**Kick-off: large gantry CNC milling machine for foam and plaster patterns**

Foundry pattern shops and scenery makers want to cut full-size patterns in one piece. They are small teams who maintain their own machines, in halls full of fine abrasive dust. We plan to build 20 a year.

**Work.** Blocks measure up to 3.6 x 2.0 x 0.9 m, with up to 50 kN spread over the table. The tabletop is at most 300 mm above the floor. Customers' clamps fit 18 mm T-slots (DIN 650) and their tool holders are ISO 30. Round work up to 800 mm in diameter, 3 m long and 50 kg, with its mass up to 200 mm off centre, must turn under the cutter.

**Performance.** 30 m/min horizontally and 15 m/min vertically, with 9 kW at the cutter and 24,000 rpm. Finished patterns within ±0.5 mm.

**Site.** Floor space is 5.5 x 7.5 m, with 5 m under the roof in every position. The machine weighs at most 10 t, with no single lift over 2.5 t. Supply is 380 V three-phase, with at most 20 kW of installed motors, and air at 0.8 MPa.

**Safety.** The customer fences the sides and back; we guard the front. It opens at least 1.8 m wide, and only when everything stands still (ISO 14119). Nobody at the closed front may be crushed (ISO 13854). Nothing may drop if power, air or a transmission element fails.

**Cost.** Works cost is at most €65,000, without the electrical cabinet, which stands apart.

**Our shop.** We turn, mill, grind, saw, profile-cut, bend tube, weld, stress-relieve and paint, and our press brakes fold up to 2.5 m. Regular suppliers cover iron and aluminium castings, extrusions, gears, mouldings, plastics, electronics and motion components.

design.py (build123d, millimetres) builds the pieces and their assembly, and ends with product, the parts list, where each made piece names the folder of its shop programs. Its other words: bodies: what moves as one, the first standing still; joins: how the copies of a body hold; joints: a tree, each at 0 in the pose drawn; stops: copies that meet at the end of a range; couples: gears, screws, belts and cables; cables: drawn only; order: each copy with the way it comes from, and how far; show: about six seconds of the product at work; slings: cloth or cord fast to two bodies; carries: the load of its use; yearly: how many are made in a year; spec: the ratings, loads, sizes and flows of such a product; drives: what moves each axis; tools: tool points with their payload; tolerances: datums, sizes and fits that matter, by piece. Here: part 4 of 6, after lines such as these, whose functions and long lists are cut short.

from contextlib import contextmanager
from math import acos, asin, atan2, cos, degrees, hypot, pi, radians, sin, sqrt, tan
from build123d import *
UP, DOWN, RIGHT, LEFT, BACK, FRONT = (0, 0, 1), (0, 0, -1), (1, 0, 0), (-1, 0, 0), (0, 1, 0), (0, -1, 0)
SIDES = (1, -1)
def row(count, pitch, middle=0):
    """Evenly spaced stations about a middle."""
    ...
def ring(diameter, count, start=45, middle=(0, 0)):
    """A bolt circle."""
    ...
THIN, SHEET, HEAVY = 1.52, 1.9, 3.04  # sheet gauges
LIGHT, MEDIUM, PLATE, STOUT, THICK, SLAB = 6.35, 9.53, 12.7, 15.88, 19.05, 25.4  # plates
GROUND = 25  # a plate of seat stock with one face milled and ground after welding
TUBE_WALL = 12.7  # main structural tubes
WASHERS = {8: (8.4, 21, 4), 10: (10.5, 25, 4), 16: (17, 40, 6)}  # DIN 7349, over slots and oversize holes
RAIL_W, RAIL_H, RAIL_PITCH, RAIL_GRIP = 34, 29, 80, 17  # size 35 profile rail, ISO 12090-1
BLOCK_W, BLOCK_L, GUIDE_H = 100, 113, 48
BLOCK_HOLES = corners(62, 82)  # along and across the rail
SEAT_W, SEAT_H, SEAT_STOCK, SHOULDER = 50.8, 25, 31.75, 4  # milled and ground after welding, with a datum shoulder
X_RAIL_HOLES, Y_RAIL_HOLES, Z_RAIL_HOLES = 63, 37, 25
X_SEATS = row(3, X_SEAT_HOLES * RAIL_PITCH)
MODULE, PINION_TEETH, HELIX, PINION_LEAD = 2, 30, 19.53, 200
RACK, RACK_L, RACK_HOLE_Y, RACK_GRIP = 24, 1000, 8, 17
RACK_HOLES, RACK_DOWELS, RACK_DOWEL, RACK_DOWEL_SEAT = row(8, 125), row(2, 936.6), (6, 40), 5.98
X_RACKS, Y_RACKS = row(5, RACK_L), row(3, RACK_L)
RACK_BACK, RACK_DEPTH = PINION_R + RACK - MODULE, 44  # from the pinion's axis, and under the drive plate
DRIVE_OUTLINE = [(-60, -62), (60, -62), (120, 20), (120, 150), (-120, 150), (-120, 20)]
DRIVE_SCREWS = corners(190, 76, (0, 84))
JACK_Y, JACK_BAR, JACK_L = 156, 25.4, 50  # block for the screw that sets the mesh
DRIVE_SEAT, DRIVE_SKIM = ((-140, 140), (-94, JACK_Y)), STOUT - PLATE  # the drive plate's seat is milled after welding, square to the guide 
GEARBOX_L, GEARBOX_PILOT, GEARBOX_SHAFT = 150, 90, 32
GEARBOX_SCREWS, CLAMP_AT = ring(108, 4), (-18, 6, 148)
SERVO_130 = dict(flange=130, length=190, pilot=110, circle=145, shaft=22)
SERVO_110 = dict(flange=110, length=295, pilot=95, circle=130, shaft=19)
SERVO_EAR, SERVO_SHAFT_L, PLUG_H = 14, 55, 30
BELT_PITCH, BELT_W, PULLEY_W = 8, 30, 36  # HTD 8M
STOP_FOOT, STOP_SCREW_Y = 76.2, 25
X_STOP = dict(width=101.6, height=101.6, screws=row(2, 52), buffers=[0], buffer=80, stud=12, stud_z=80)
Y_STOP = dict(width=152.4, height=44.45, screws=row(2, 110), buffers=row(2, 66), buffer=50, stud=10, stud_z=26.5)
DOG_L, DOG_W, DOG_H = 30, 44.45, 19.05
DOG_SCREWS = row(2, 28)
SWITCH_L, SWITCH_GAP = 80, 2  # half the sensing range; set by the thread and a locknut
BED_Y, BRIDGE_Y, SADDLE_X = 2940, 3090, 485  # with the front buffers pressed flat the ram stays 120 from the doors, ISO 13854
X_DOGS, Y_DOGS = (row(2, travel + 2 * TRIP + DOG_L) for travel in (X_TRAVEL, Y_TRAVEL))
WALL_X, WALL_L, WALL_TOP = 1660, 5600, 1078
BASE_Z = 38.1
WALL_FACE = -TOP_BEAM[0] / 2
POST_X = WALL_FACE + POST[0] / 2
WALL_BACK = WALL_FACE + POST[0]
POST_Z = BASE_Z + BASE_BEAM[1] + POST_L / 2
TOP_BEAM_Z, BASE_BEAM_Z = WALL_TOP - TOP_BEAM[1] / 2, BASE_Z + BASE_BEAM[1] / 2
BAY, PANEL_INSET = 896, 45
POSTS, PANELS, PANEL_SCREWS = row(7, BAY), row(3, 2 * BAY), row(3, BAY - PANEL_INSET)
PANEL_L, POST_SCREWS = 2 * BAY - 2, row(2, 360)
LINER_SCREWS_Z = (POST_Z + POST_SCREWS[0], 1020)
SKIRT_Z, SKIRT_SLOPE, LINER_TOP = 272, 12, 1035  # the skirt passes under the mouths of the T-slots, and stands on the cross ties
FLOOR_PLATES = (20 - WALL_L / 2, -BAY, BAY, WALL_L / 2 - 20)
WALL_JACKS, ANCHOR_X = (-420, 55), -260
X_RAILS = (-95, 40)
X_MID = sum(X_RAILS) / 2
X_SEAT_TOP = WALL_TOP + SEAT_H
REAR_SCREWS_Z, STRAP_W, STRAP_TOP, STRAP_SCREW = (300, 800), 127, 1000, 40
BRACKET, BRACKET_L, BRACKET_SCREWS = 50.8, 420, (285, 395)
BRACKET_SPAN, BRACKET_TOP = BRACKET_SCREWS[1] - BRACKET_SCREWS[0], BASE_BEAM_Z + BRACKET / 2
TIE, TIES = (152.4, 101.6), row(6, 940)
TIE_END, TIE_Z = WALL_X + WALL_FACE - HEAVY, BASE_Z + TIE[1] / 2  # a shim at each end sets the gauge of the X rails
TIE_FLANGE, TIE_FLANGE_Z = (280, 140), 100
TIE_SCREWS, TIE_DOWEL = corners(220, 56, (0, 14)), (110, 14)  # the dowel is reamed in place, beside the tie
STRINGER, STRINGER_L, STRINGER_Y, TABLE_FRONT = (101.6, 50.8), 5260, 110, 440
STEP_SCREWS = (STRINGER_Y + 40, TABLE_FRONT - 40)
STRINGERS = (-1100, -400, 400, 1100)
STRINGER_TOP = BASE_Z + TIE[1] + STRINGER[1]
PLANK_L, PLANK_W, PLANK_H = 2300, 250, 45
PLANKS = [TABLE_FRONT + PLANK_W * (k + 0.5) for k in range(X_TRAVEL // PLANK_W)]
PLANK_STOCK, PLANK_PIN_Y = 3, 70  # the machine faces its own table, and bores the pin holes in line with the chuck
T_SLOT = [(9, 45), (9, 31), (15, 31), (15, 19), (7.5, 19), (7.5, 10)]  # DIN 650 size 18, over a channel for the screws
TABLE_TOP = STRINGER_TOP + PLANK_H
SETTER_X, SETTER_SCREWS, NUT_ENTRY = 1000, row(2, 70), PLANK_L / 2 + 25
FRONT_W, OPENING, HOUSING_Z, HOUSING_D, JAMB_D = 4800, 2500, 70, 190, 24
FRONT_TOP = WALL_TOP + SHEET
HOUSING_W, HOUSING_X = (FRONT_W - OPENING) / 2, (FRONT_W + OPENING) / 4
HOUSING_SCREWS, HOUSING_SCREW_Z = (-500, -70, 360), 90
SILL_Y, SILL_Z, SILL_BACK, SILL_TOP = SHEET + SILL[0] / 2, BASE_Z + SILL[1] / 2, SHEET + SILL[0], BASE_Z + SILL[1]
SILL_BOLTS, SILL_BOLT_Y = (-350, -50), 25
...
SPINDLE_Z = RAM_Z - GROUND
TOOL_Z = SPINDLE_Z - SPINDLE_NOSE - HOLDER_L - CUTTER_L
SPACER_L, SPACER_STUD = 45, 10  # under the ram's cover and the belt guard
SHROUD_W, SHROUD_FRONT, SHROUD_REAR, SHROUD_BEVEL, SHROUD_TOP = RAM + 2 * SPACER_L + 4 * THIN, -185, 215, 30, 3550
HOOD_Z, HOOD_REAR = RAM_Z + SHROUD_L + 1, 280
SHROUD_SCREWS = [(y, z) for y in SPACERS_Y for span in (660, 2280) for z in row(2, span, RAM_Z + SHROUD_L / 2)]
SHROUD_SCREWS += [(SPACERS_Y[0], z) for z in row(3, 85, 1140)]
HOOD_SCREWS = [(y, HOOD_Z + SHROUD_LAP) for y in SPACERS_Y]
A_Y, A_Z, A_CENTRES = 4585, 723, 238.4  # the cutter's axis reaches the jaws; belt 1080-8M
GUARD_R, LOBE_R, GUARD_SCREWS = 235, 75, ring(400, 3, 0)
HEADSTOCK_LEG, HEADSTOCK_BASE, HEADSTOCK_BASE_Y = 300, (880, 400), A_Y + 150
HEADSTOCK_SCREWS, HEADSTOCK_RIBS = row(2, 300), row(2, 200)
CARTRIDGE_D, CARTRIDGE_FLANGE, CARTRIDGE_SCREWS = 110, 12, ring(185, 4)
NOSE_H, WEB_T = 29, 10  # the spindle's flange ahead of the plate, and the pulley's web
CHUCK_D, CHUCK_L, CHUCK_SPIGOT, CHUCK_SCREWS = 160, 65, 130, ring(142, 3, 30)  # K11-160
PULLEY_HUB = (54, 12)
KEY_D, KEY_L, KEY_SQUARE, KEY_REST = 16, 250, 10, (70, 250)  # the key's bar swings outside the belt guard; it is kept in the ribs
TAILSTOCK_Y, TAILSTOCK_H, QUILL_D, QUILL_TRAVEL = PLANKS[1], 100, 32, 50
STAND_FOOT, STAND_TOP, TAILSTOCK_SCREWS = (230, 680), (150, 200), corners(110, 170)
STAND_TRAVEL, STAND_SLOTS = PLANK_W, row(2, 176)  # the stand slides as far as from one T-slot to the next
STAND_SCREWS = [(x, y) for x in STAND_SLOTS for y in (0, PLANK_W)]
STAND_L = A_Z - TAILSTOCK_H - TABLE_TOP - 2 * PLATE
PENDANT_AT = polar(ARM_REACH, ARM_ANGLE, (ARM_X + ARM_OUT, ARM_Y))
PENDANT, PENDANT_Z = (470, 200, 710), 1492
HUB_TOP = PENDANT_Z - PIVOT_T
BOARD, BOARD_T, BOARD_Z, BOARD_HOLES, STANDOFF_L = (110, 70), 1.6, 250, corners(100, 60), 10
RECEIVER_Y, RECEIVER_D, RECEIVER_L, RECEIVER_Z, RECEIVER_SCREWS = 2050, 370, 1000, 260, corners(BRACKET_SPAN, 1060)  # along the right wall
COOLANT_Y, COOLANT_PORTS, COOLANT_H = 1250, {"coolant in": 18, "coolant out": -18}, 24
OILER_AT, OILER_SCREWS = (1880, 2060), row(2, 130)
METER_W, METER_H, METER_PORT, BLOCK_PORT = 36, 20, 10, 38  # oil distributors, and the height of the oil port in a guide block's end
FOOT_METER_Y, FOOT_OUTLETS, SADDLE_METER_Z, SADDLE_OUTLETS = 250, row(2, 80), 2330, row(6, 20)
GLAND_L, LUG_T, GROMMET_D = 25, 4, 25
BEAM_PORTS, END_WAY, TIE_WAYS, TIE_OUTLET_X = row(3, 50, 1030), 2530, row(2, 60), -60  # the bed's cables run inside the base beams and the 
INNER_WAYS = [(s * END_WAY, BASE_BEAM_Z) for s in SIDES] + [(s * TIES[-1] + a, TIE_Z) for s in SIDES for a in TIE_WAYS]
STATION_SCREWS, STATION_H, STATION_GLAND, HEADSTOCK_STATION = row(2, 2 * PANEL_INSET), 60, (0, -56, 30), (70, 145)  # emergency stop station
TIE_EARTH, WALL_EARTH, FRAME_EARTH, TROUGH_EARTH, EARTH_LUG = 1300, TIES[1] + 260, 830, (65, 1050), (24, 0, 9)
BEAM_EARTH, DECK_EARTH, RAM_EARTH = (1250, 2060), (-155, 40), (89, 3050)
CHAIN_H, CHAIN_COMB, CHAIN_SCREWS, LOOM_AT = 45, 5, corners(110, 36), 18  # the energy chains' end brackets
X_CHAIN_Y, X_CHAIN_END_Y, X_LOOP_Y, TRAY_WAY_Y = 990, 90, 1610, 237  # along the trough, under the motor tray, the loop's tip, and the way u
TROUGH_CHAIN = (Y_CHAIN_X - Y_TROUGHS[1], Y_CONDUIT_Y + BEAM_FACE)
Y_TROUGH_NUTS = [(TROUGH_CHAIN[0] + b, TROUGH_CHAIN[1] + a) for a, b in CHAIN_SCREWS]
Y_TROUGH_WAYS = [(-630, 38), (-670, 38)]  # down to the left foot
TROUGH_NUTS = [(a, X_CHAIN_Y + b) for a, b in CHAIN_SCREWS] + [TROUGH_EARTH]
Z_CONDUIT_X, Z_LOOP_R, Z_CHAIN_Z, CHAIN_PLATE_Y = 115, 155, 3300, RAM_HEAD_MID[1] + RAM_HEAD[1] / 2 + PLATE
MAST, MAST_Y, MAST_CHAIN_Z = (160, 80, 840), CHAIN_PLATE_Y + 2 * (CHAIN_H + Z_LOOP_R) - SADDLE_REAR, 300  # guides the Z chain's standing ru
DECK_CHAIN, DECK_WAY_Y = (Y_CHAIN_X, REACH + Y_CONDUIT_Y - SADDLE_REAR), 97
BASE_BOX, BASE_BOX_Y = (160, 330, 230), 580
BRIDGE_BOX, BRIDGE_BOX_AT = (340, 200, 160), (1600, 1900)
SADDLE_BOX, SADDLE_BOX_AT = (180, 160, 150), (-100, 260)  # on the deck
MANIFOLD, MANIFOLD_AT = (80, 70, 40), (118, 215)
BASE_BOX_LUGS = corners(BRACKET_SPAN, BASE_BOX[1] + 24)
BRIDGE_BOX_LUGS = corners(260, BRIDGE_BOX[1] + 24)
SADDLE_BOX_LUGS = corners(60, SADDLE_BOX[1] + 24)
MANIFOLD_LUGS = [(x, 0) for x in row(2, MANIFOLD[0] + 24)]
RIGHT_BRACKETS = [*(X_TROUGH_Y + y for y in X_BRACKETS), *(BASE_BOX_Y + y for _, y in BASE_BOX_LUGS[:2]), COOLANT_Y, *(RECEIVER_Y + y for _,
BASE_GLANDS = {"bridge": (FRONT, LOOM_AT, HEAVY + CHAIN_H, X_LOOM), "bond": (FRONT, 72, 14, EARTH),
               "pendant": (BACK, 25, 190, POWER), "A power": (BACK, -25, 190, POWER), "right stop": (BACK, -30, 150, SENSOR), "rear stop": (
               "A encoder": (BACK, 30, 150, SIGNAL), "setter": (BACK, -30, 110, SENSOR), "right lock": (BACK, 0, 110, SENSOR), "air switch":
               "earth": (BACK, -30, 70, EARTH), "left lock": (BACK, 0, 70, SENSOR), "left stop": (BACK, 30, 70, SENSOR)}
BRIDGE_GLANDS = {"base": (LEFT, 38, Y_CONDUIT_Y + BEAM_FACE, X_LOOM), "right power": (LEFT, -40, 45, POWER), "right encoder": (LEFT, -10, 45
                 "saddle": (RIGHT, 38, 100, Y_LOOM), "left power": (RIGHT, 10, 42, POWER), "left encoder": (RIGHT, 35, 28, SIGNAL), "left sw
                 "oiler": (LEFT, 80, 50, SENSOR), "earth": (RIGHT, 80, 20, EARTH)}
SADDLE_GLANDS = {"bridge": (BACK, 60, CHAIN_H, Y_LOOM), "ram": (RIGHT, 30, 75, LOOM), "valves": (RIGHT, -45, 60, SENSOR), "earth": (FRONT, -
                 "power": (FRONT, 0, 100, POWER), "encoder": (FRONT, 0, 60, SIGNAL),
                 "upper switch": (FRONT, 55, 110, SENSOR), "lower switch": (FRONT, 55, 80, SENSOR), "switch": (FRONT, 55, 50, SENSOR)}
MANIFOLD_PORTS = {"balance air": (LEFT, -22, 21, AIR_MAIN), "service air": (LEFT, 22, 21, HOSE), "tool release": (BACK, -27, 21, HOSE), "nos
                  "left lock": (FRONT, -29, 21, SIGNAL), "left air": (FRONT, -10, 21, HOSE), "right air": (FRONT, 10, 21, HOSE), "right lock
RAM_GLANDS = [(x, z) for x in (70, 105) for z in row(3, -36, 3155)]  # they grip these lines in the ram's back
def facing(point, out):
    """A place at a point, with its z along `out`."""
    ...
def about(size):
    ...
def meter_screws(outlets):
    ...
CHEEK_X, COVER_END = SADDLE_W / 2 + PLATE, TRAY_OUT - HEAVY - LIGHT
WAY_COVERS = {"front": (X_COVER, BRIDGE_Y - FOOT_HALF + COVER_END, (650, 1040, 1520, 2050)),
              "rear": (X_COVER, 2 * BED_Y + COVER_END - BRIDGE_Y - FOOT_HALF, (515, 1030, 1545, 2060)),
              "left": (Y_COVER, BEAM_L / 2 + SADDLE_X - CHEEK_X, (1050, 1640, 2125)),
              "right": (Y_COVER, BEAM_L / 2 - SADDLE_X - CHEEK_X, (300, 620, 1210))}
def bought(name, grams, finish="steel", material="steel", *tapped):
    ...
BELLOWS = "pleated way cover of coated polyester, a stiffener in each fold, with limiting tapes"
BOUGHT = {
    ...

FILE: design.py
    **{f"Way cover bellows {where}": bought(BELLOWS, 2600, "#1b1c1d fabric", "fabric") for where in WAY_COVERS},
    **{f"Way cover bellows tapes {where}": bought(BELLOWS, 400, "#c9cac4 fabric", "webbing") for where in WAY_COVERS},
    "Dowel": {"bought": "ISO2338 10x30"}, "Rack dowel": {"bought": "ISO2338 6x40"},
    "Switch nut": {"bought": "ISO4035 M12x1"}, "Jack nut": {"bought": "ISO4032 M20"}, "Rod nut": {"bought": "ISO4035 M16x1.5"}, "Rod washer": {"bought": "ISO7089 M16"},
    "Pane stud": {"bought": "STUD M4x15"}, "Locknut M4": {"bought": "ISO10511 M4"}, "Standoff": {"bought": "STANDOFF M3x10"},
    "Clinch nut M4": {"bought": "CLINCH M4"}, "Clinch nut M6": {"bought": "CLINCH M6"},
}


# ================================================================ assembly
class Plan:
    """Each copy's place, body and joins, in the order in which the fitters put them in."""

    def __init__(self):
        self.places, self.bodies, self.joins, self.order = {}, {"frame": []}, [], []
        self.joints, self.couples, self.stops, self.slings = [], [], [], []
        self.body, self.frame = "frame", Location()

    def on(self, body, frame):
        """What follows belongs to this body, and is measured in this frame."""
        self.body, self.frame = body, frame

    def way(self, direction):
        return [round(v, 6) for v in (self.frame * Pos(*direction)).position - self.frame.position]

    def copy(self, piece, at=(0, 0, 0), body=None):
        self.places.setdefault(piece, []).append(self.frame * (at if isinstance(at, Location) else Pos(*at)))
        name = f"{piece}-{len(self.places[piece])}"
        self.bodies.setdefault(body or self.body, []).append(name)
        return name

    def step(self, names, out=UP, travel=150):
        self.order.append({"put": list(names), "from": self.way(out), "travel": travel})
        return names

    def put(self, piece, places, out=UP, travel=150, **joins):
        """Copies of a piece come in from `out`; weld=[...], press=[...] and so on join each to those copies."""
        names = self.step([self.copy(piece, at) for at in places], out, travel)
        self.joins += [[name, other, kind] for kind, others in joins.items() for name in names for other in others]
        return names

    def screws(self, piece, points, out, travel=None, **joins):
        """Fasteners that bear on points of a face whose normal is `out`."""
        length = piece.partition(",")[0].rpartition("x")[2]
        return self.put(piece, [facing(p, out) for p in points], out, travel or (int(length) + 5 if length.isdigit() else 25), **joins)

    def washered(self, size, length, points):
        """Cap screws on heavy washers; gives both."""
        washers = self.screws(f"Washer M{size}", points, UP)
        return washers, self.screws(f"Cap screw M{size}x{length}", [(x, y, z + WASHERS[size][2]) for x, y, z in points], UP)

    @contextmanager
    def group(self, name, out=UP, travel=300, path=None):
        """What is built aside, and then put in as one."""
        motion = {"path": [self.way(move) for move in path]} if path else {"from": self.way(out), "travel": travel}
        outer, self.order, state = self.order, [], (self.body, self.frame)
        yield
        outer += [{"group": name, "steps": self.order}, {"put": ["@" + name], **motion}]
        self.order = outer
        self.on(*state)

    def joint(self, name, kind, moves, at=(0, 0, 0), axis=UP, **more):
        self.joints.append({"name": name, "type": kind, "on": self.body, "moves": moves, "at": list((self.frame * Pos(*at)).position), "axis": self.way(axis), **more})


def placed(origin, x, z):
    return Plane(origin, x, z).location


HAND = {1: "right", -1: "left"}
TURN = {1: Rot(0, 0, 0), -1: Rot(0, 0, 180)}
BED, BRIDGE, RAM_AXIS = Pos(0, BED_Y, 0), Pos(0, BRIDGE_Y, 0), Pos(SADDLE_X, RAM_Y, 0)
WALL = {side: BED * TURN[side] * Pos(WALL_X, 0, 0) for side in SIDES}
FOOT = {side: BRIDGE * TURN[side] * Pos(WALL_X, 0, 0) for side in SIDES}
X_DRIVE = placed((WEB_OUT, 0, X_PINION_Z), BACK, RIGHT)
Y_DRIVE = Pos(0, Y_PINION, SHELF_TOP - DRIVE_SKIM)
A_DRIVE = placed((-A_CENTRES, A_Y, A_Z), UP, BACK)
Z_DRIVE = RAM_AXIS * Pos(*Z_MOTOR, Z_MOTOR_Z)
ON_RACK_SEAT, ON_GEARBOX = Pos(0, -RACK_BACK, -RACK_DEPTH), Pos(0, 0, THICK + GEARBOX_L)
X_GUIDES = [placed((x, 0, X_SEAT_TOP), BACK, UP) for x in X_RAILS]
Y_GUIDES = [placed((0, BEAM_FACE - SEAT_H, z), RIGHT, FRONT) for z in Y_RAILS]
Z_GUIDES = [placed((x, Z_SEAT, Z_RAIL_Z), UP, BACK) for x in Z_RAILS]
ON_BRACKETS = WALL[1] * Pos(X_TROUGH_X, 0, BRACKET_TOP)
X_TROUGH, COOLANT, RECEIVER = (ON_BRACKETS * Pos(0, y, 0) for y in (X_TROUGH_Y, COOLANT_Y, RECEIVER_Y))
LEFT_TROUGH, RIGHT_TROUGH = (BRIDGE * Pos(x, -BEAM_FACE, Y_TROUGH_Z) for x in Y_TROUGHS)
DECK = RAM_AXIS * Pos(0, SADDLE_REAR, DECK_Z)
ON_DECK = DECK * Pos(0, 0, LIGHT)
HUB, CASE = Pos(*PENDANT_AT, HUB_TOP), Pos(*PENDANT_AT, PENDANT_Z)
BOXES = {"Base connector box": (ON_BRACKETS * Pos(0, BASE_BOX_Y, 0), BASE_BOX, BASE_BOX_LUGS, BASE_GLANDS),
         "Bridge terminal box": (BRIDGE * placed((BRIDGE_BOX_AT[0], -BEAM_FACE, BRIDGE_BOX_AT[1]), LEFT, BACK), BRIDGE_BOX, BRIDGE_BOX_LUGS, BRIDGE_GLANDS),
         "Saddle terminal box": (ON_DECK * Pos(*SADDLE_BOX_AT), SADDLE_BOX, SADDLE_BOX_LUGS, SADDLE_GLANDS),
         "Air manifold": (ON_DECK * Pos(*MANIFOLD_AT), MANIFOLD, MANIFOLD_LUGS, MANIFOLD_PORTS)}
# The fixed and the moving bracket of each energy chain
CHAINS = {"X": (X_TROUGH * Pos(0, X_CHAIN_Y, HEAVY), FOOT[1] * placed((X_TROUGH_X, X_CHAIN_END_Y, COVER_Z), LEFT, DOWN)),
          "Y": (RIGHT_TROUGH * placed((*TROUGH_CHAIN, HEAVY), FRONT, UP), ON_DECK * placed((*DECK_CHAIN, 0), FRONT, UP)),
          "Z": (ON_DECK * placed((Z_CONDUIT_X, MAST_Y, MAST_CHAIN_Z), LEFT, FRONT), RAM_AXIS * placed((Z_CONDUIT_X, CHAIN_PLATE_Y, Z_CHAIN_Z), RIGHT, BACK))}
STATIONS = {**{HAND[side]: WALL[side] * placed((WALL_BACK + THIN, BAY, POST_Z + POST_SCREWS[1]), BACK, RIGHT) for side in SIDES},
            "rear": placed((HEADSTOCK_STATION[0], A_Y, A_Z + HEADSTOCK_STATION[1]), LEFT, BACK)}
EARTHS = {"frame": WALL[1] * placed((WALL_BACK, FRAME_EARTH, BASE_BEAM_Z), BACK, RIGHT),
          "bridge": BRIDGE * placed((BEAM_EARTH[0], -BEAM_FACE, BEAM_EARTH[1]), RIGHT, BACK),
          "saddle": ON_DECK * placed((*DECK_EARTH, 0), BACK, UP),
          "ram": RAM_AXIS * placed((RAM_EARTH[0], RAM / 2, RAM_EARTH[1]), RIGHT, BACK)}
WALL_BONDS = [(placed((s * TIE_EARTH, BED_Y + TIES[1], BASE_Z + TIE[1]), BACK, UP),
               placed((s * (WALL_X + WALL_FACE), BED_Y + WALL_EARTH, BASE_BEAM_Z), FRONT, (-s, 0, 0))) for s in SIDES]
TROUGH_BOND = X_TROUGH * placed((*TROUGH_EARTH, HEAVY), BACK, UP)
SADDLE_METER = RAM_AXIS * placed((0, SADDLE_REAR, SADDLE_METER_Z), LEFT, BACK)
SCREW_PADS = [placed((0, RAM / 2 + SCREW_PAD_H, z + SCREW_BLOCK[2] / 2), RIGHT, BACK) for z in (TAIL_Z, HEAD_STOP_Z)]
BOARD_PLACE = CASE * placed((0, PENDANT[1] / 2 - STANDOFF_L, BOARD_Z), LEFT, FRONT)
HERE = [(0, 0, 0)]
plan = Plan()
motors = {}


def fit_box(piece, body):
    frame, _, lugs, _ = BOXES[piece]
    plan.on(body, frame)
    plan.put(piece, HERE)
    plan.screws("Cap screw M6x12", [(*p, LUG_T) for p in lugs], UP)


def fit_chain_bracket(body, frame):
    plan.on(body, frame)
    plan.put("Chain bracket", HERE, UP, 60)
    plan.screws("Cap screw M6x12", [(*p, LUG_T) for p in CHAIN_SCREWS], UP)


def fit_station(where):
    plan.on("frame", STATIONS[where])
    plan.step([plan.copy("Emergency stop station"), plan.copy("Station stop button", (0, 0, STATION_H))])
    plan.screws("Button screw M6x16", [(x, 0, LUG_T) for x in STATION_SCREWS], UP)


def fit_earth(body, frame=None):
    plan.on(body, frame or EARTHS[body])
    plan.put("Earth stud", HERE, UP, 40)


def fit_guide(frame, piece, count, blocks, carried):
    """A rail on its seat; its blocks slide on from the end."""
    body, before = plan.body, plan.frame
    plan.on(body, before * frame)
    plan.put(piece, HERE)
    plan.screws("Cap screw M8x30", [(x, 0, RAIL_GRIP) for x in row(count, RAIL_PITCH)], UP)
    for x in sorted(blocks, reverse=True):
        plan.step([plan.copy("Guide block", (x, 0, 0), carried)], LEFT, round(count * RAIL_PITCH / 2 + x + BLOCK_L))
    plan.on(body, before)


def fit_racks(drive, racks, seats):
    """Each is set to its neighbour with a gauge rack, screwed down, and then reamed for its dowels."""
    body, before = plan.body, plan.frame
    plan.on(body, before * drive * ON_RACK_SEAT)
    for x, seat in zip(racks, seats):
        plan.put("Rack", [(x, 0, 0)])
        plan.screws("Cap screw M6x30", [(x + a, RACK_HOLE_Y, RACK_GRIP) for a in RACK_HOLES], UP)
        plan.put("Rack dowel", [(x + a, RACK_HOLE_Y, RACK - RACK_DOWEL[1]) for a in RACK_DOWELS], UP, 45, press=[seat])
    plan.on(body, before)


def fit_stop(axis, stop, frame, screw):
    body, before = plan.body, plan.frame
    plan.on(body, before * frame)
    plan.put(axis + " end stop", HERE)
    plan.screws(screw, [(a, STOP_SCREW_Y, stop["height"]) for a in stop["screws"]], UP)
    plan.screws(axis + " buffer", [(a, 0, stop["stud_z"]) for a in stop["buffers"]], FRONT)
    plan.on(body, before)


def fit_t_nuts(points):
    """Each drops in beside the table's right edge and slides along its slot."""
    for x, y in sorted(points):
        plan.order.append({"put": [plan.copy("T-nut", (x, y, STRINGER_TOP + T_SLOT[1][1]))], "path": [[NUT_ENTRY - x, 0, 0], [0, 0, 100]]})


def fit_distributor(piece, frame, outlets):
    plan.on(plan.body, frame)
    plan.put(piece, HERE, UP, 40)
    plan.screws("Cap screw M6x30", [(0, y, METER_H) for y in meter_screws(outlets)], UP)


def build_gearmotor(name, phase=0, servo="Servo"):
    """Plate, gearbox and servo, in the frame of the drive."""
    output, rotor = name + " output", name + " rotor"
    plan.put("Drive plate", HERE)
    _, slow, fast = plan.step([plan.copy("Gearbox case"), plan.copy("Gearbox output", Rot(0, 0, phase), output), plan.copy("Gearbox input", body=rotor)])
    plan.screws("Cap screw M8x35", [(*p, 0) for p in GEARBOX_SCREWS], DOWN)
    motors[name] = plan.step([plan.copy(servo + " stator", ON_GEARBOX), plan.copy(servo + " rotor", ON_GEARBOX, rotor)])
    plan.screws("Cap screw M8x30", [(*p, THICK + GEARBOX_L + SERVO_EAR) for p in ring(SERVO_130["circle"], 4)], UP)
    plan.step([plan.copy("Cap screw M6x20", facing(CLAMP_AT, BACK), rotor)], BACK, 90)
    plan.joins.append([fast, motors[name][1], "clamp"])
    plan.joint(output, "hinge", output)
    plan.joint(rotor, "hinge", rotor, (0, 0, THICK + GEARBOX_L))
    return {"follows": rotor, "drive": output, "ratio": 10, "between": [fast, slow], "unit": True}


def fit_rack_drive(name, axis, sign, along, rack):
    """`along`: where the pinion stands on its run of racks, whose middle is a tooth gap."""
    phase = -(along * 360 / PINION_LEAD % (360 / PINION_TEETH))
    output = name + " output"
    with plan.group(name + " drive", path=[(0, 5, 0), (0, 0, 600)]):
        reduction = build_gearmotor(name, phase)
        pinion = plan.step([plan.copy("Pinion", Rot(0, 0, phase), output)], DOWN, 80)
        plan.step([plan.copy("Pinion washer", facing((0, 0, -RACK_DEPTH - 1), DOWN), output)], DOWN, 20)
        plan.step([plan.copy("Cap screw M12x25, thread lock", facing((0, 0, -RACK_DEPTH - 5), DOWN), output)], DOWN, 40)
    plan.washered(10, 35, [(*p, THICK) for p in DRIVE_SCREWS])
    plan.screws("Cap screw M10x35", [(0, DRIVE_OUTLINE[3][1] + 35, DRIVE_SKIM + JACK_BAR / 2)], BACK)
    plan.couples += [{"follows": output, "drive": axis, "ratio": -sign * 360 / PINION_LEAD, "between": [*pinion, rack], "unit": True}, reduction]


def fit_window(panel, gauge):
    """In the frame of the window's middle on the panel's outside, z inward."""
    studs = [(a, b) for a in PANE_STUDS_X for b in PANE_STUDS_Z]
    plan.put("Pane stud", [(*p, 0) for p in studs], DOWN, 25, press=panel)
    plan.put("Window pane", [(0, 0, gauge)])
    plan.put("Glazing strip", [(0, b, gauge + PANE_T) for b in PANE_STUDS_Z])
    plan.screws("Locknut M4", [(*p, gauge + PANE_T + SHEET) for p in studs], UP)


def build_bed():
    rack_seats = {}
    plan.on("frame", BED)
    with plan.group("table frame"):
        ties = plan.put("Cross tie", [(0, y, TIE_Z) for y in TIES])
        for side in SIDES:
            flanges = plan.put("Tie flange", [Pos(side * TIE_END, y, TIE_FLANGE_Z) * TURN[side] for y in TIES], (side, 0, 0))
            plan.joins += [[flange, tie, "weld"] for flange, tie in zip(flanges, ties)]
        plan.put("Stringer", [(x, STRINGER_Y - BED_Y, STRINGER_TOP - STRINGER[1] / 2) for x in STRINGERS], weld=ties)
        plan.put("Levelling foot", [(x, y, 0) for x in STRINGERS[1:3] for y in TIES], DOWN, 60)
        plan.screws("Grommet", [(TIE_OUTLET_X, TIES[-1] + y, BASE_Z + TIE[1]) for y in TIE_WAYS], UP, press=ties[-1:])
    for side in SIDES:
        plan.on("frame", WALL[side])
        plan.put("Tie shim", [(WALL_FACE, y, TIE_FLANGE_Z) for y in TIES], RIGHT)
        with plan.group(HAND[side] + " wall", RIGHT, 800):  # MIG fillet welds
            base = plan.put("Base beam", [(POST_X, 0, BASE_BEAM_Z)])
            plan.put("Floor plate", [(0, y, BASE_Z) for y in FLOOR_PLATES], DOWN, weld=base)
            posts = plan.put("Wall post", [(POST_X, y, POST_Z) for y in POSTS], weld=base)
            top = plan.put("Top beam", [(0, 0, TOP_BEAM_Z)], weld=posts)
            for end in SIDES:
                plan.put("Wall end cap", [(0, end * (WALL_L + LIGHT) / 2, BASE_Z)], (0, end, 0), weld=base + top)
            for y in X_SEATS:
                plan.put("X rail seat", [guide * Pos(y, 0, 0) for guide in X_GUIDES], weld=top)
            rack_seats[side] = plan.put("X rack seat", [X_DRIVE * ON_RACK_SEAT * Pos(y, 0, 0) for y in X_RACKS], weld=top)
            if side > 0:
                plan.put("Wall bracket", [(WALL_BACK, y, BASE_BEAM_Z) for y in RIGHT_BRACKETS], RIGHT, weld=base)
            else:
                plan.put("Wall bracket", [(-WALL_FACE, BED_Y - LID_BRACKET_Y, FRONT_TOP - SPACER_L - BRACKET / 2)], RIGHT, weld=top)
            for x in WALL_JACKS:
                plan.put("Wall jack", [(x, y, 0) for y in FLOOR_PLATES], DOWN, 90)
                plan.put("Jack nut", [(x, y, BASE_Z) for y in FLOOR_PLATES], UP, 60)
            plan.screws("Grommet", [(WALL_BACK, y, BASE_BEAM_Z) for y in BEAM_PORTS], RIGHT, press=base)
            plan.screws("Grommet", [(WALL_FACE, *p) for p in INNER_WAYS], LEFT, press=base)
        plan.screws("Cap screw M12x35", [(WALL_FACE - HEAVY - THICK, y + a, TIE_FLANGE_Z + b) for y in TIES for a, b in TIE_SCREWS], LEFT)
        plan.put("Dowel", [facing((WALL_FACE + TUBE_WALL, y + TIE_DOWEL[0], TIE_FLANGE_Z + TIE_DOWEL[1]), LEFT) for y in TIES], LEFT, 50, press=base)
    fit_earth("frame")
    for frame in sum(WALL_BONDS, ()):
        fit_earth("frame", frame)
    plan.on("frame", Location())
    plan.put("Table plank", [(0, y, STRINGER_TOP) for y in PLANKS])
    plan.put("Cap screw M8x20", [(x, y, STRINGER_TOP + T_SLOT[-1][1]) for x in STRINGERS for y in PLANKS], UP, 70)
    step = plan.put("Step plate", [(0, STRINGER_Y, STRINGER_TOP)])
    plan.screws("Button screw M6x16", [(x, y, STRINGER_TOP + LIGHT) for x in STRINGERS for y in STEP_SCREWS], UP)
    plan.screws("Grommet", [(SETTER_X, BED_Y - END_WAY, STRINGER_TOP + LIGHT)], UP, press=step)
    for side in SIDES:
        plan.on("frame", WALL[side])
        for guide in X_GUIDES:
            fit_guide(guide, "X rail", X_RAIL_HOLES, [side * (BRIDGE_Y - BED_Y) + y for y in X_BLOCKS], "bridge")
        fit_racks(X_DRIVE, X_RACKS, rack_seats[side])
        plan.put("End dog", [placed((X_MID, y, WALL_TOP), BACK, UP) for y in X_DOGS])
        plan.screws("Cap screw M6x30", [(X_MID + a, y, WALL_TOP + DOG_H) for a in DOG_SCREWS for y in X_DOGS], UP)
        plan.put("Wall liner", [(WALL_FACE, y, SKIRT_Z) for y in PANELS], UP, 900)
        plan.screws("Button screw M6x12", [(WALL_FACE - HEAVY, y + a, z) for y in PANELS for a in PANEL_SCREWS for z in LINER_SCREWS_Z], LEFT)
        for s in SIDES:
            plan.put("Cover gutter", [TURN[s] * Pos(-WALL_FACE, y, LEDGE_Z) for y in GUTTERS], (s, 0, 0))
            plan.screws("Button screw M6x12", [(s * (HEAVY - WALL_FACE), y + a, GUTTER_SCREW_Z) for y in GUTTERS for a in GUTTER_SCREWS], (s, 0, 0))
        plan.put("Side panel", [(WALL_BACK, y, POST_Z) for y in PANELS], RIGHT)
        shared = [(BAY + a, POST_SCREWS[1]) for a in STATION_SCREWS]  # the stop station takes two of the panels' screws
        spots = [(y + a, z) for y in PANELS for a in PANEL_SCREWS for z in POST_SCREWS]
        plan.screws("Button screw M6x12", [(WALL_BACK + THIN, y, POST_Z + z) for y, z in spots if (y, z) not in shared], RIGHT)
        fit_station(HAND[side])
    plan.on("frame", Location())
    fit_t_nuts([(SETTER_X + x, PLANKS[0]) for x in SETTER_SCREWS])
    plan.put("Tool setter", [(SETTER_X, PLANKS[0], TABLE_TOP)])
    plan.screws("Cap screw M8x30", [(SETTER_X + x, PLANKS[0], TABLE_TOP + 10) for x in SETTER_SCREWS], UP)
    plan.on("frame", X_TROUGH)
    with plan.group("X trough"):
        plan.screws("Clinch nut M6", [(*p, 0) for p in TROUGH_NUTS], DOWN, press=plan.put("X trough", HERE))
    plan.screws("Button screw M6x12", [(x, y, HEAVY) for x in about(BRACKET_SPAN) for y in X_BRACKETS], UP)
    fit_chain_bracket("frame", CHAINS["X"][0])
    fit_earth("frame", TROUGH_BOND)
    fit_box("Base connector box", "frame")
    plan.on("frame", COOLANT)
    plan.put("Coolant bulkhead", HERE)
    plan.screws("Cap screw M6x30", [(x, 0, COOLANT_H) for x in about(BRACKET_SPAN)], UP)
    plan.on("frame", RECEIVER)
    plan.put("Air receiver", HERE)
    plan.screws("Cap screw M6x12", [(*p, LUG_T) for p in RECEIVER_SCREWS], UP)

def build_headstock():
    face, floor = placed((0, A_Y - PLATE, A_Z), RIGHT, FRONT), STRINGER_TOP + THICK
    plan.on("frame", Location())
    with plan.group("headstock"):
        base = plan.put("Headstock base", [(0, HEADSTOCK_BASE_Y, STRINGER_TOP)])
        plate = plan.put("Headstock plate", [(0, A_Y, A_Z)], weld=base)
        ribs = plan.put("Headstock rib", [(x, A_Y, floor) for x in HEADSTOCK_RIBS], BACK, weld=base + plate)
        plan.put("Hex spacer", [face * Pos(*p) for p in GUARD_SCREWS], FRONT)
    plan.screws("Cap screw M8x30", [(x, HEADSTOCK_BASE_Y + y, floor) for x in STRINGERS[1:3] for y in HEADSTOCK_SCREWS], UP)
    plan.on("frame", face)
    plan.joint("A", "hinge", "chuck")
    plan.step([plan.copy("Rotary cartridge"), plan.copy("Rotary shaft", body="chuck")], UP, 300)
    plan.screws("Cap screw M8x25", [(*p, CARTRIDGE_FLANGE) for p in CARTRIDGE_SCREWS], UP)
    plan.on("chuck", face * Pos(0, 0, NOSE_H + WEB_T))
    large = plan.put("Chuck pulley", [(0, 0, -PULLEY_W)])
    plan.put("Chuck", HERE)
    plan.put("Cap screw M8x80, thread lock", [(*p, CHUCK_L - 9) for p in CHUCK_SCREWS])
    plan.on("frame", A_DRIVE)
    with plan.group("A drive"):
        reduction = build_gearmotor("A", servo="A servo")
        plan.on("A output", A_DRIVE * Pos(0, 0, -PLATE - NOSE_H - WEB_T))
        small = plan.put("A drive pulley", HERE, DOWN, 60)
        plan.screws("Set screw M6x6, thread lock", [(GEARBOX_SHAFT / 2 + 9, 0, PULLEY_W + PULLEY_HUB[1] / 2)], RIGHT)
    # The endless belt is slipped over both pulleys while the drive is slack
    plan.order.append({"put": [plan.copy("A belt", Pos(0, A_CENTRES, PULLEY_W / 2 - PLATE - NOSE_H - WEB_T) * Rot(0, 0, -90))], "in_place": "wound"})
    plan.washered(10, 35, [(*p, THICK) for p in DRIVE_SCREWS])
    plan.couples += [{"follows": "A output", "drive": "A", "between": small + large, "belt": "A belt-1"}, reduction]
    plan.on("frame", Pos(0, A_Y - PLATE - SPACER_L, A_Z))
    with plan.group("belt guard", FRONT):
        plan.put("Belt guard rim", HERE, BACK, weld=plan.put("Belt guard face", HERE))
    plan.screws("Button screw M6x12", [(a, -THIN, b) for a, b in GUARD_SCREWS], FRONT)
    fit_station("rear")
    plan.on("frame", Pos(0, A_Y, floor))
    plan.put("Chuck key", [placed((-KEY_L / 2 - 5, KEY_REST[0], KEY_REST[1] - 1), UP, RIGHT)], RIGHT, KEY_L, rests=ribs)


def build_tailstock():
    """It carries the far end of work in the chuck, and comes off the table for flat work."""
    plan.on("frame", Location())
    fit_t_nuts([(x, TAILSTOCK_Y + y) for x, y in STAND_SCREWS])
    for y in (TAILSTOCK_Y, TAILSTOCK_Y + PLANK_W):
        plan.put("Locating pin", [(0, y + PLANK_PIN_Y, TABLE_TOP)], rests=[f"Table plank-{PLANKS.index(y) + 1}"])
    plan.on("stand", Pos(0, TAILSTOCK_Y, TABLE_TOP))
    with plan.group("tailstock stand"):
        foot = plan.put("Stand foot", HERE)
        plan.put("Stand top", [(0, 0, PLATE + STAND_L)], weld=plan.put("Stand column", [(0, 0, PLATE)], weld=foot))
    plan.on("frame", plan.frame)
    washers, screws = plan.washered(8, 40, [(*p, PLATE) for p in STAND_SCREWS])
    plan.joint("stand", "slide", "stand", axis=BACK, range=[0, STAND_TRAVEL], holds_by=[washers[0], *foot])
    plan.stops += [{"joint": "stand", "at": at, "between": [*foot, screw]} for at, screw in zip((STAND_TRAVEL, 0), screws)]
    plan.on("stand", Pos(0, TAILSTOCK_Y, A_Z - TAILSTOCK_H))
    nose = (0, 80, TAILSTOCK_H)
    unit = plan.step([plan.copy("Tailstock body"), plan.copy("Tailstock quill", facing(nose, BACK), "quill")])
    plan.screws("Cap screw M8x30", [(*p, 18) for p in TAILSTOCK_SCREWS], UP)
    plan.joint("quill", "slide", "quill", nose, BACK, range=[0, QUILL_TRAVEL], holds_by=unit)  # the handwheel's screw feeds it, and the lock clamps it


def build_bridge():
    tops = {}
    for side in SIDES:
        plan.on("bridge", FOOT[side])
        with plan.group(HAND[side] + " foot"):
            sole = plan.put("Foot sole", [(0, 0, SOLE_Z)])
            bulkheads = plan.put("Foot bulkhead", [(0, s * BULKHEAD_Y, (WEB_Z + WEB_TOP) / 2) for s in SIDES], weld=sole)
            webs = plan.put("Inner web", [(WEB_IN + PLATE / 2, 0, WEB_Z)], LEFT, weld=sole + bulkheads)
            webs = webs + plan.put("Outer web", [(WEB_OUT - PLATE / 2, 0, WEB_Z)], RIGHT, weld=sole + bulkheads)
            tops[side] = plan.put("Foot top", [(PAD_X, 0, WEB_TOP)], weld=webs + bulkheads)
            plan.put("Jack block", [X_DRIVE * Pos(0, JACK_Y, DRIVE_SKIM)], RIGHT, weld=webs[1:])
            plan.put("Overtravel switch", [(X_MID, 0, WALL_TOP + DOG_H + SWITCH_GAP)], DOWN, 60)
            plan.screws("Switch nut", [(X_MID, 0, SOLE_Z)], DOWN, 60)
            fit_distributor("Foot oil distributor", FOOT[side] * Pos(X_MID, FOOT_METER_Y, WEB_Z), FOOT_OUTLETS)
        plan.screws("Cap screw M10x40", [(x + b, y + a, WEB_Z) for x in X_RAILS for y in X_BLOCKS for a, b in BLOCK_HOLES], UP)
    plan.on("bridge", BRIDGE)
    with plan.group("beam"):
        beam = plan.put("Bridge beam", [(0, 0, BEAM_Z)])
        with plan.group("rib ladder", RIGHT, BEAM_L + 50):
            rods = plan.put("Rib rod", [(0, y, BEAM_Z - (RIB_PLAY + ROD_HOLE - THICK) / 2) for y in RIB_RODS])
            for x in BEAM_RIBS:
                plan.put("Beam rib", [(x, 0, BEAM_Z - RIB_PLAY / 2)], RIGHT, BEAM_L / 2 - x + 50, weld=rods + beam)
        plan.put("Beam pad", [TURN[side] * Pos(WALL_X + PAD_X, 0, FOOT_TOP) for side in SIDES], DOWN, weld=beam)
        plan.put("Y rail seat", Y_GUIDES, FRONT, weld=beam)
        rack_seat = plan.put("Y rack seat", [Y_DRIVE * ON_RACK_SEAT], weld=beam)
        plan.put("Cover guide", [(0, Y_COVER_REAR - PLEAT - HOOK_PLAY - COVER_GUIDE / 2, BEAM_TOP)], weld=beam)  # stitches on its front side only
        for side in SIDES:
            plan.put("Beam end plate", [(side * (BEAM_L + PLATE) / 2, 0, BEAM_Z)], (side, 0, 0), weld=beam)
        for guide in Y_GUIDES:
            fit_guide(guide, "Y rail", Y_RAIL_HOLES, [SADDLE_X + x for x in Y_BLOCKS], "saddle")
    plan.washered(16, 55, [(side * (WALL_X + PAD_X + a), b, FOOT_TOP + GROUND) for side in SIDES for a, b in PAD_SCREWS])
    for side in SIDES:
        plan.screws("Dowel", [(side * (WALL_X + PAD_X + a), b, FOOT_TOP - 15) for a, b in PAD_DOWELS], UP, 50, press=tops[side])
    fit_racks(Y_DRIVE, Y_RACKS, rack_seat * len(Y_RACKS))
    for side in SIDES:
        fit_stop("Y", Y_STOP, placed((side * Y_STOP_X, BEAM_FACE, BEAM_Z), (0, 0, -side), FRONT), "Cap screw M12x60")
    plan.put("End dog", [(x, Y_DOG, BEAM_TOP) for x in Y_DOGS])
    plan.screws("Cap screw M6x30", [(x, Y_DOG + y, BEAM_TOP + DOG_H) for x in Y_DOGS for y in DOG_SCREWS], UP)
    with plan.group("left Y trough", BACK):
        plan.on("bridge", LEFT_TROUGH)
        plan.screws("Grommet", [(*p, HEAVY) for p in Y_TROUGH_WAYS], UP, press=plan.put("Y trough", HERE))
    with plan.group("right Y trough", BACK):
        plan.on("bridge", RIGHT_TROUGH)
        plan.screws("Clinch nut M6", [(*p, 0) for p in Y_TROUGH_NUTS], DOWN, press=plan.put("Y trough", HERE))
        fit_chain_bracket("bridge", CHAINS["Y"][0])
    plan.screws("Button screw M6x12", [(x + a, HEAVY - BEAM_FACE, Y_TROUGH_Z + TROUGH_H + 20) for x in Y_TROUGHS for a in Y_TROUGH_SCREWS], BACK)
    plan.put("Oiler", [(OILER_AT[0], -BEAM_FACE, OILER_AT[1])], BACK)
    plan.screws("Cap screw M6x16", [(OILER_AT[0] + a, LUG_T - BEAM_FACE, OILER_AT[1]) for a in OILER_SCREWS], BACK)
    for side, rack in zip(SIDES, ("Rack-3", "Rack-8")):
        plan.on("bridge", FOOT[side] * X_DRIVE)
        fit_rack_drive("X " + HAND[side], "X", side, side * (BRIDGE_Y - BED_Y), rack)
    fit_box("Bridge terminal box", "bridge")
    fit_earth("bridge")


def build_ball_screw():
    """The screw with its nut, bracket, buffers and blocks, in the frame of its axis."""
    plan.step([plan.copy("Ball screw", (0, 0, HEAD_Z - SUPPORT_SPIGOT), "Z screw"), plan.copy("Ball nut", (0, 0, NUT_Z), "saddle")])
    plan.step([plan.copy("Nut bracket", (0, 0, NUT_Z), "saddle")], DOWN, 900)
    plan.step([plan.copy("Cap screw M8x30", (*p, NUT_Z + NUT_FLANGE), "saddle") for p in NUT_SCREWS], UP, 40)
    collar = plan.put("Buffer collar", [(0, 0, TAIL_Z + SCREW_BLOCK[2])], DOWN, 100)
    tail = plan.put("Screw block", [(0, 0, TAIL_Z)], DOWN, 100, glue=collar)
    outer, _ = plan.step([plan.copy("Tail bearing outer", (0, 0, TAIL_Z)), plan.copy("Tail bearing inner", (0, 0, TAIL_Z), "Z screw")], DOWN, 50)
    plan.joins.append([outer, *tail, "press"])
    plan.joins.append([*plan.step([plan.copy("Circlip", (0, 0, TAIL_Z - TAIL_FLOAT - CIRCLIP[2]), "Z screw")], DOWN, 20), "Ball screw-1", "snap"])
    collar = plan.put("Buffer collar", [(0, 0, HEAD_STOP_Z - COLLAR_H)], UP, 600)
    plan.put("Screw block", [Pos(0, 0, HEAD_STOP_Z + SCREW_BLOCK[2]) * Rot(0, 180, 0)], UP, 600, glue=collar)


def build_slide():
    """Saddle and ram go together on the bench, and are hung on the Y blocks as one."""
    plan.on("ram", RAM_AXIS)
    with plan.group("Z slide", path=[(0, -8, 0), (0, 0, 60), (0, -700, 0)]):
        with plan.group("ram"):
            tube = plan.put("Ram tube", [(0, 0, RAM_Z)])
            plan.put("Z rail seat", Z_GUIDES, BACK, weld=tube)
            plan.put("Screw pad", SCREW_PADS, BACK, weld=tube)
            plan.put("Ram chock", [(0, RAM / 2, z) for z in (TAIL_Z - CHOCK[2], HEAD_STOP_Z + SCREW_BLOCK[2])], BACK, weld=tube)
            plan.put("Ram foot", [(0, 0, SPINDLE_Z)], DOWN, weld=tube)
            head = plan.put("Ram head", [(0, 0, RAM_TOP)], weld=tube)
            plan.put("Motor pillar", [(Z_MOTOR[0] + a, Z_MOTOR[1] + b, HEAD_TOP) for a, b in PILLARS], weld=head)
            plan.put("Chain plate", [(Z_CONDUIT_X, CHAIN_PLATE_Y, Z_CHAIN_Z)], BACK, weld=head)
            for side in SIDES:
                plan.screws("Hex spacer", [(side * RAM / 2, *p) for p in SHROUD_SCREWS + HOOD_SCREWS], (side, 0, 0))
        plan.put("Fitting shim", [pad * Pos(0, 0, SCREW_SHIM) for pad in SCREW_PADS], BACK)
        plan.on("ram", RAM_AXIS * Pos(0, SCREW_Y, 0))
        with plan.group("ball screw", path=[(0, 15, 0), (0, 0, -130), (0, 200, 0)]):
            build_ball_screw()
        back = SCREW_BLOCK_BACK - SCREW_Y
        plan.screws("Cap screw M8x100", [(x, back, z + b) for x, b in SCREW_BLOCK_SCREWS for z in (TAIL_Z, HEAD_STOP_Z)], BACK)
        plan.step([plan.copy("Screw support", (0, 0, HEAD_Z)), plan.copy("Support inner rings", (0, 0, HEAD_Z - SUPPORT_SPIGOT), "Z screw")])
        plan.screws("Cap screw M10x50", [(*p, HEAD_Z + SUPPORT_FLANGE) for p in SUPPORT_SCREWS], UP)
        plan.on("Z screw", plan.frame)
        plan.put("Screw locknut", [(0, 0, HEAD_Z + SUPPORT_FLANGE)])
        plan.put("Screw pulley", [(0, 0, Z_PULLEY_Z)])
        plan.put("Set screw M6x10, thread lock", [facing((SCREW_END / 2 + 13, 0, Z_PULLEY_Z + PULLEY_W / 2), RIGHT)], RIGHT, 60)
        plan.on("ram", RAM_AXIS)
        for guide in Z_GUIDES:
            fit_guide(guide, "Z rail", Z_RAIL_HOLES, [z - Z_RAIL_Z for z in Z_BLOCKS], "saddle")
        plan.on("saddle", RAM_AXIS)
        with plan.group("saddle", BACK, 600):
            plate = plan.put("Saddle plate", [(0, SADDLE_FACE, BEAM_Z)])
            plan.put("Block riser", [(x, SADDLE_FACE - RISER_T, Z_BLOCKS[1]) for x in Z_RAILS], FRONT, weld=plate)
            for side in SIDES:
                cheek = plan.put("Saddle cheek", [(side * (CHEEK_X - PLATE / 2), REACH, BEAM_Z)], (side, 0, 0), weld=plate)
                plan.put("Cylinder seat", [(side * CYLINDER_X, 0, CYLINDER_Z)], DOWN, weld=cheek)
            shelf = plan.put("Saddle shelf", [(0, REACH + Y_PINION, SHELF_TOP)], BACK, weld=plate)
            plan.put("Saddle gusset", [(x, SADDLE_REAR, SHELF_TOP) for x in about(SADDLE_NECK - 3 * PLATE)], weld=plate + shelf)
            plan.put("Jack block", [(0, REACH + Y_PINION + JACK_Y, SHELF_TOP)], weld=shelf)
            plan.screws("Dowel", [(x, SADDLE_FACE + 2, z) for x, z in SADDLE_PINS], BACK, press=plate)
        plan.screws("Cap screw M10x65", [(x + b, SADDLE_BACK if z < SADDLE_SEAT_Z else SADDLE_REAR, z + a) for x in Z_RAILS for z in Z_BLOCKS for a, b in BLOCK_HOLES], BACK)
        plan.screws("Cap screw M10x40", [(a, SADDLE_REAR, NUT_Z - NUT_BRACKET[2] / 2 + b) for a, b in NUT_BRACKET_SCREWS], BACK)
        fit_distributor("Saddle oil distributor", SADDLE_METER, SADDLE_OUTLETS)
    plan.on("saddle", RAM_AXIS)
    plan.screws("Cap screw M10x35", [(x + a, SADDLE_FACE, z + b) for x in Y_BLOCKS for z in Y_RAILS for a, b in BLOCK_HOLES], FRONT, 480)
    plan.put("Overtravel switch", [facing((0, SCREW_BLOCK_BACK + SWITCH_GAP, z), BACK) for z in Z_SWITCHES], BACK, 60)
    plan.put("Overtravel switch", [(0, REACH + Y_DOG, BEAM_TOP + DOG_H + SWITCH_GAP)], UP, 70)
    plan.screws("Switch nut", [(0, SADDLE_REAR, z) for z in Z_SWITCHES], BACK, 60)
    plan.screws("Switch nut", [(0, REACH + Y_DOG, SHELF_TOP)], UP, 50)
    for side in SIDES:
        plan.on("saddle", RAM_AXIS * TURN[side] * Pos(CYLINDER_X, 0, 0))
        plan.step([plan.copy("Rod washer", (0, 0, RAM_Z), "ram")], UP, 40)
        plan.step([plan.copy("Rod lock", (0, 0, CYLINDER_Z)), plan.copy("Cylinder barrel", (0, 0, CYLINDER_Z + ROD_LOCK_L)),
                   plan.copy("Cylinder rod", (0, 0, RAM_Z + ROD_WASHER[2] + ROD_PLAY), "ram")], UP, 900)
        plan.screws("Cap screw M8x120", [(*p, CYLINDER_Z - THICK) for p in CYLINDER_SCREWS], DOWN)
        nuts = BALL_TIP + BALL_WASHER[2]  # they are locked on each other, and leave the rod its play
        for piece, under in (("Conical seat", 0), ("Spherical washer", BALL_TIP), ("Rod nut", nuts), ("Rod nut", nuts + 8)):
            plan.step([plan.copy(piece, facing((0, 0, SPINDLE_Z - under), DOWN), "ram")], DOWN, 40)
    plan.on("saddle", RAM_AXIS * Pos(0, REACH, 0) * Y_DRIVE)
    fit_rack_drive("Y", "Y", 1, SADDLE_X, "Rack-12")
    plan.on("saddle", DECK)
    with plan.group("deck", BACK, 400):
        mast = plan.put("Chain mast", [(Z_CONDUIT_X, MAST_Y, LIGHT)], weld=plan.put("Saddle deck", HERE))
        plan.screws("Clinch nut M6", [(Z_CONDUIT_X + a, MAST_Y + HEAVY, LIGHT + MAST_CHAIN_Z + b) for a, b in CHAIN_SCREWS], BACK, press=mast)
    plan.screws("Cap screw M6x16", [(x, y, LIGHT) for x in about(SADDLE_NECK - 3 * PLATE) for y in DECK_SCREWS], UP)
    fit_box("Saddle terminal box", "saddle")
    fit_box("Air manifold", "saddle")
    fit_chain_bracket("saddle", CHAINS["Y"][1])
    fit_chain_bracket("saddle", CHAINS["Z"][0])
    fit_earth("saddle")


def dress_ram():
    fit_earth("ram")
    fit_chain_bracket("ram", CHAINS["Z"][1])
    plan.on("ram", RAM_AXIS)
    plan.screws("Cable gland", [(x, RAM / 2, z) for x, z in RAM_GLANDS], BACK)
    plan.screws("Screw sensor", [(*SCREW_SENSOR, Z_PULLEY_Z - SWITCH_GAP)], DOWN, SCREW_SENSOR_L)
    plan.screws("Switch nut", [(*SCREW_SENSOR, RAM_TOP)], DOWN)
    plan.on("ram", Z_DRIVE)
    with plan.group("Z drive"):
        plan.put("Z motor plate", [(0, 0, -THICK)])
        motors["Z"] = plan.step([plan.copy("Z servo stator", Rot(0, 0, 90)), plan.copy("Z servo rotor", body="Z rotor")])
        plan.screws("Cap screw M8x30", [(*p, SERVO_EAR) for p in ring(SERVO_110["circle"], 4)], UP)
        plan.on("Z rotor", Z_DRIVE * Pos(0, 0, Z_PULLEY_Z - Z_MOTOR_Z))
        plan.put("Z motor pulley", HERE, DOWN, 60)
        plan.put("Set screw M6x10, thread lock", [facing((SERVO_110["shaft"] / 2 + 13, 0, PULLEY_W / 2), RIGHT)], RIGHT, 30)
    # The endless belt is slipped over both pulleys as the drive is set down
    plan.order.append({"put": [plan.copy("Z belt", Rot(0, 0, Z_BELT_ANGLE) * Pos(-Z_CENTRES, 0, Z_PULLEY_Z + PULLEY_W / 2 - Z_MOTOR_Z))], "in_place": "wound"})
    plan.washered(10, 35, [(*p, 0) for p in PILLARS])
    plan.joint("Z rotor", "hinge", "Z rotor")
    plan.on("ram", RAM_AXIS)
    plan.joint("Z screw", "hinge", "Z screw", (0, SCREW_Y, HEAD_Z))
    plan.couples += [{"follows": "Z screw", "drive": "Z", "ratio": 360 / SCREW_LEAD, "between": ["Ball screw-1", "Ball nut-1"], "unit": True},
                     {"follows": "Z rotor", "drive": "Z screw", "between": ["Z motor pulley-1", "Screw pulley-1"], "belt": "Z belt-1"}]
    gauge = (0, 0, SPINDLE_Z - SPINDLE_NOSE)
    plan.joint("spindle", "hinge", "spindle", gauge, DOWN)
    motors["spindle"] = plan.step([plan.copy("Spindle stator", (0, 0, SPINDLE_Z)), plan.copy("Spindle shaft", gauge, "spindle")], DOWN, 450)
    plan.screws("Cap screw M10x40", [(*p, SPINDLE_Z - SPINDLE_FLANGE) for p in SPINDLE_SCREWS], DOWN, 130)
    plan.step([plan.copy("Tool holder", gauge, "spindle"), plan.copy("Foam cutter", (0, 0, TOOL_Z), "spindle")], DOWN, 100)
    plan.joins.append(["Tool holder-1", "Spindle shaft-1", "snap"])  # the drawbar's sprung gripper closes behind the pull stud, and air opens it
    plan.put("Ram side", [(side * (RAM / 2 + SPACER_L + THIN / 2), 0, RAM_Z) for side in SIDES], FRONT, 500)
    plan.put("Ram cover", [(0, 0, RAM_Z)], FRONT, 500)
    with plan.group("hood", UP, 600):
        plan.put("Hood lid", [(0, 0, SHROUD_TOP)], weld=plan.put("Ram hood", [(0, 0, HOOD_Z)]))
    for side in SIDES:
        plan.screws("Button screw M6x12", [(side * SHROUD_W / 2, *p) for p in SHROUD_SCREWS + HOOD_SCREWS], (side, 0, 0))

def build_front():
    plan.on("frame", Location())
    with plan.group("sill", FRONT):
        plan.put("Sill", [(0, SILL_Y, SILL_Z)])
        plan.put("Levelling foot", [(x, SILL_Y, 0) for x in STRINGERS], DOWN, 60)
        for side in SIDES:
            bolt = HAND[side] + " bolt"
            plan.on("frame", Pos(side * LOCK_X, SILL_BACK, LOCK_Z))
            lock = plan.step([plan.copy("Door interlock"), plan.copy("Interlock bolt", body=bolt)], BACK)
            plan.screws("Cap screw M6x16", [(x, LOCK_LUG, z) for x, z in INTERLOCK_SCREWS], BACK)
            plan.joint(bolt, "slide", bolt, axis=BACK, range=[0, BOLT_TRAVEL], holds_by=lock)  # its spring and solenoid are inside the lock
    plan.screws("Cap screw M10x25", [(side * (WALL_X + x), SILL_BOLT_Y, BASE_Z + LIGHT) for side in SIDES for x in SILL_BOLTS], UP, 110)
    for side in SIDES:
        with plan.group(HAND[side] + " pocket", FRONT):
            wall = plan.put("Pocket wall", [Pos(side * POCKET_X, POCKET_Y, sum(REAR_SCREWS_Z) / 2) * Rot(0, 90 - 90 * side, 0)])
            plan.screws("Clinch nut M6", [(side * (FRONT_W / 2 - 2 * SHEET), POCKET_Y + POCKET_LIP / 2, z) for z in REAR_SCREWS_Z], (-side, 0, 0), press=wall)
        plan.screws("Button screw M6x8", [(side * (WALL_X + POST_X), POCKET_Y, z) for z in REAR_SCREWS_Z], FRONT)
    for side in SIDES:
        leaf, hand = HAND[side] + " door", HAND[side].capitalize()
        plan.on("frame", Pos(side * TRACK_X, TRACK_Y, SILL_TOP) * TURN[side])
        plan.put("Door track", HERE)
        plan.put("Cap screw M6x20", [(x, 0, TRACK_GRIP) for x in TRACK_HOLES], UP, 40)
        blocks = [plan.step([plan.copy("Door block", (DOOR_X - TRACK_X + x, 0, 0), leaf)], RIGHT, round(TRACK_L / 2 + TRACK_X - DOOR_X - x + RUNNER_L))[0] for x in RUNNERS]
        bumpers = plan.put("Door bumper", [(x, 0, 0) for x in about(TRACK_L + DOG_L)])
        plan.screws("Cap screw M6x12", [(x, y, BUMPER_GRIP) for x in about(TRACK_L + DOG_L) for y in DOG_SCREWS], UP, 40)
        plan.joint(leaf, "slide", leaf, (DOOR_X - TRACK_X, 0, TRACK_H), RIGHT, range=[0, DOOR_TRAVEL], after={HAND[side] + " bolt": BOLT_TRAVEL})
        plan.stops += [{"joint": leaf, "at": at, "between": pair} for at, *pair in zip((0, DOOR_TRAVEL), blocks, bumpers)]
        plan.on(leaf, Pos(side * DOOR_X, DOOR_Y, 0))
        with plan.group(leaf, FRONT):
            panel = plan.put(hand + " door", [(0, 0, DOOR_Z)])
            bar = plan.put("Door bar", [(0, TRACK_Y - DOOR_Y, DOOR_Z + THIN)], BACK, weld=panel)  # TIG stitches
            plan.put("Door stile", [(x, TRACK_Y - DOOR_Y, DOOR_BAR_TOP) for x in STILES], BACK, weld=bar + panel)
            if side > 0:
                edge = (MAGNET_AT[0], DOOR_Z + MAGNET_AT[1])
                plan.screws("Door magnet", [(-DOOR_W / 2, *edge)], LEFT)
                plan.screws("Locknut M4", [(THIN - DOOR_W / 2, *edge)], RIGHT)
            eye = Vector(side * (LOCK_X - DOOR_X), TRACK_Y - DOOR_Y + DOOR_BAR[1] / 2, LOCK_Z)
            plan.put("Interlock actuator", [Pos(eye) * Rot(0, 90 - 90 * side, 0)], BACK)
            plan.screws("Button screw M5x12", [eye + (side * x, ACTUATOR_GRIP, 0) for x in ACTUATOR_SCREWS], BACK)
            plan.put("Door handle", [(side * (HANDLE_X - DOOR_X), 0, HANDLE_Z)], FRONT)
            plan.screws("Button screw M6x12", [(side * (HANDLE_X - DOOR_X), THIN, HANDLE_Z + z) for z in HANDLE_SCREWS], BACK)
            plan.on(leaf, plan.frame * placed((0, 0, WINDOW_Z), RIGHT, BACK))
            fit_window(panel, THIN)
        plan.screws("Cap screw M6x30", [(x + a, TRACK_Y - DOOR_Y + b, DOOR_BAR_TOP) for x in RUNNERS for a, b in RUNNER_HOLES], UP)
        plan.on("frame", Location())
        with plan.group(HAND[side] + " housing", FRONT):
            panel = plan.put(hand + " housing", [(side * HOUSING_X, 0, HOUSING_Z)])
            if side < 0:
                plan.screws("Clinch nut M6", [(x, LID_SCREW_Y, WALL_TOP) for x in LID_SCREWS], DOWN, press=panel)
            plan.on("frame", placed((side * HOUSING_X, 0, WINDOW_Z), RIGHT, BACK))
            fit_window(panel, SHEET)
        plan.screws("Button screw M6x12", [(side * (HOUSING_X + x), 0, HOUSING_SCREW_Z) for x in HOUSING_SCREWS], FRONT)
        plan.screws("Button screw M6x8", [(side * FRONT_W / 2, POCKET_Y + POCKET_LIP / 2, z) for z in REAR_SCREWS_Z], (side, 0, 0))
    rear = BED_Y + WALL_L / 2 + LIGHT
    plan.put("Rear strap", [(0, rear, TIE_Z)], BACK)
    plan.screws("Button screw M6x16", [(side * STRAP_SCREW, BED_Y + TIES[-1] + TIE[0] / 2 + LIGHT, TIE_Z) for side in SIDES], BACK)
    for side in SIDES:
        plan.put(HAND[side].capitalize() + " rear panel", [(0, rear, HOUSING_Z)], BACK)
        plan.screws("Button screw M6x12", [(side * (WALL_X + POST_X), rear + SHEET, z) for z in REAR_SCREWS_Z], BACK)
    plan.screws("Button screw M6x8", [(side * STRAP_SCREW, rear + SHEET, z) for side in SIDES for z in REAR_SCREWS_Z], BACK)
    for side in SIDES:
        for end in SIDES:
            plan.on("frame", WALL[side])
            with plan.group(f"{HAND[side]} tray {1 + (end < 0)}", (0, end, 0), 700):
                plan.on("frame", plan.frame * Pos(0, end * (BED_Y + TRAY_OUT), FRONT_TOP) * TURN[-end])
                tray = plan.put("Cover tray", HERE)
                plan.put("Tray doubler", [(0, HEAVY, 0)], weld=tray)
                if end == side:  # at the rear
                    plan.put("Tray gusset", [Pos(x, 2 * BED_Y + TRAY_OUT - rear - SHEET, 0) * TURN[-1] for x in TRAY_SCREWS], DOWN, weld=tray)
            plan.screws("Cap screw M8x20", [(x, end * (BED_Y - TRAY_SCREW_Y), FRONT_TOP + HEAVY) for x in TRAY_SCREWS], UP)
            fit_stop("X", X_STOP, Pos(X_MID, end * X_STOP_Y, WALL_TOP) * TURN[end], "Cap screw M12x120")
    plan.on("frame", Pos(0, 0, FRONT_TOP))
    plan.screws("Hex spacer", [(WALL_FACE - WALL_X - x, LID_BRACKET_Y, -SPACER_L) for x in BRACKET_SCREWS], UP)
    plan.put("Service lid", [(LID_X, 0, 0)])
    plan.screws("Button screw M6x12", [(x, LID_SCREW_Y, SHEET) for x in LID_SCREWS] + [(WALL_FACE - WALL_X - x, LID_BRACKET_Y, SHEET) for x in BRACKET_SCREWS[1:]], UP)


def fit_way_cover(where, frame, fixed, ends):
    """`ends`: the bodies that its two end frames are screwed to."""
    cover, length, _ = WAY_COVERS[where]
    plan.on(fixed, frame)
    parts = plan.step([plan.copy(f"Way cover {kind} {where}") for kind in ("bellows", "bellows tapes")], BACK, 600)
    for body, z, way in zip(ends, (END_FRAME + CUFF, length - END_FRAME - CUFF), (UP, DOWN)):
        plan.on(body, frame)
        plan.screws("Button screw M5x10", [(*p, z) for p in cover["screws"]], way)
    plan.slings += [[part, *ends] for part in parts]  # it folds and opens between its two ends
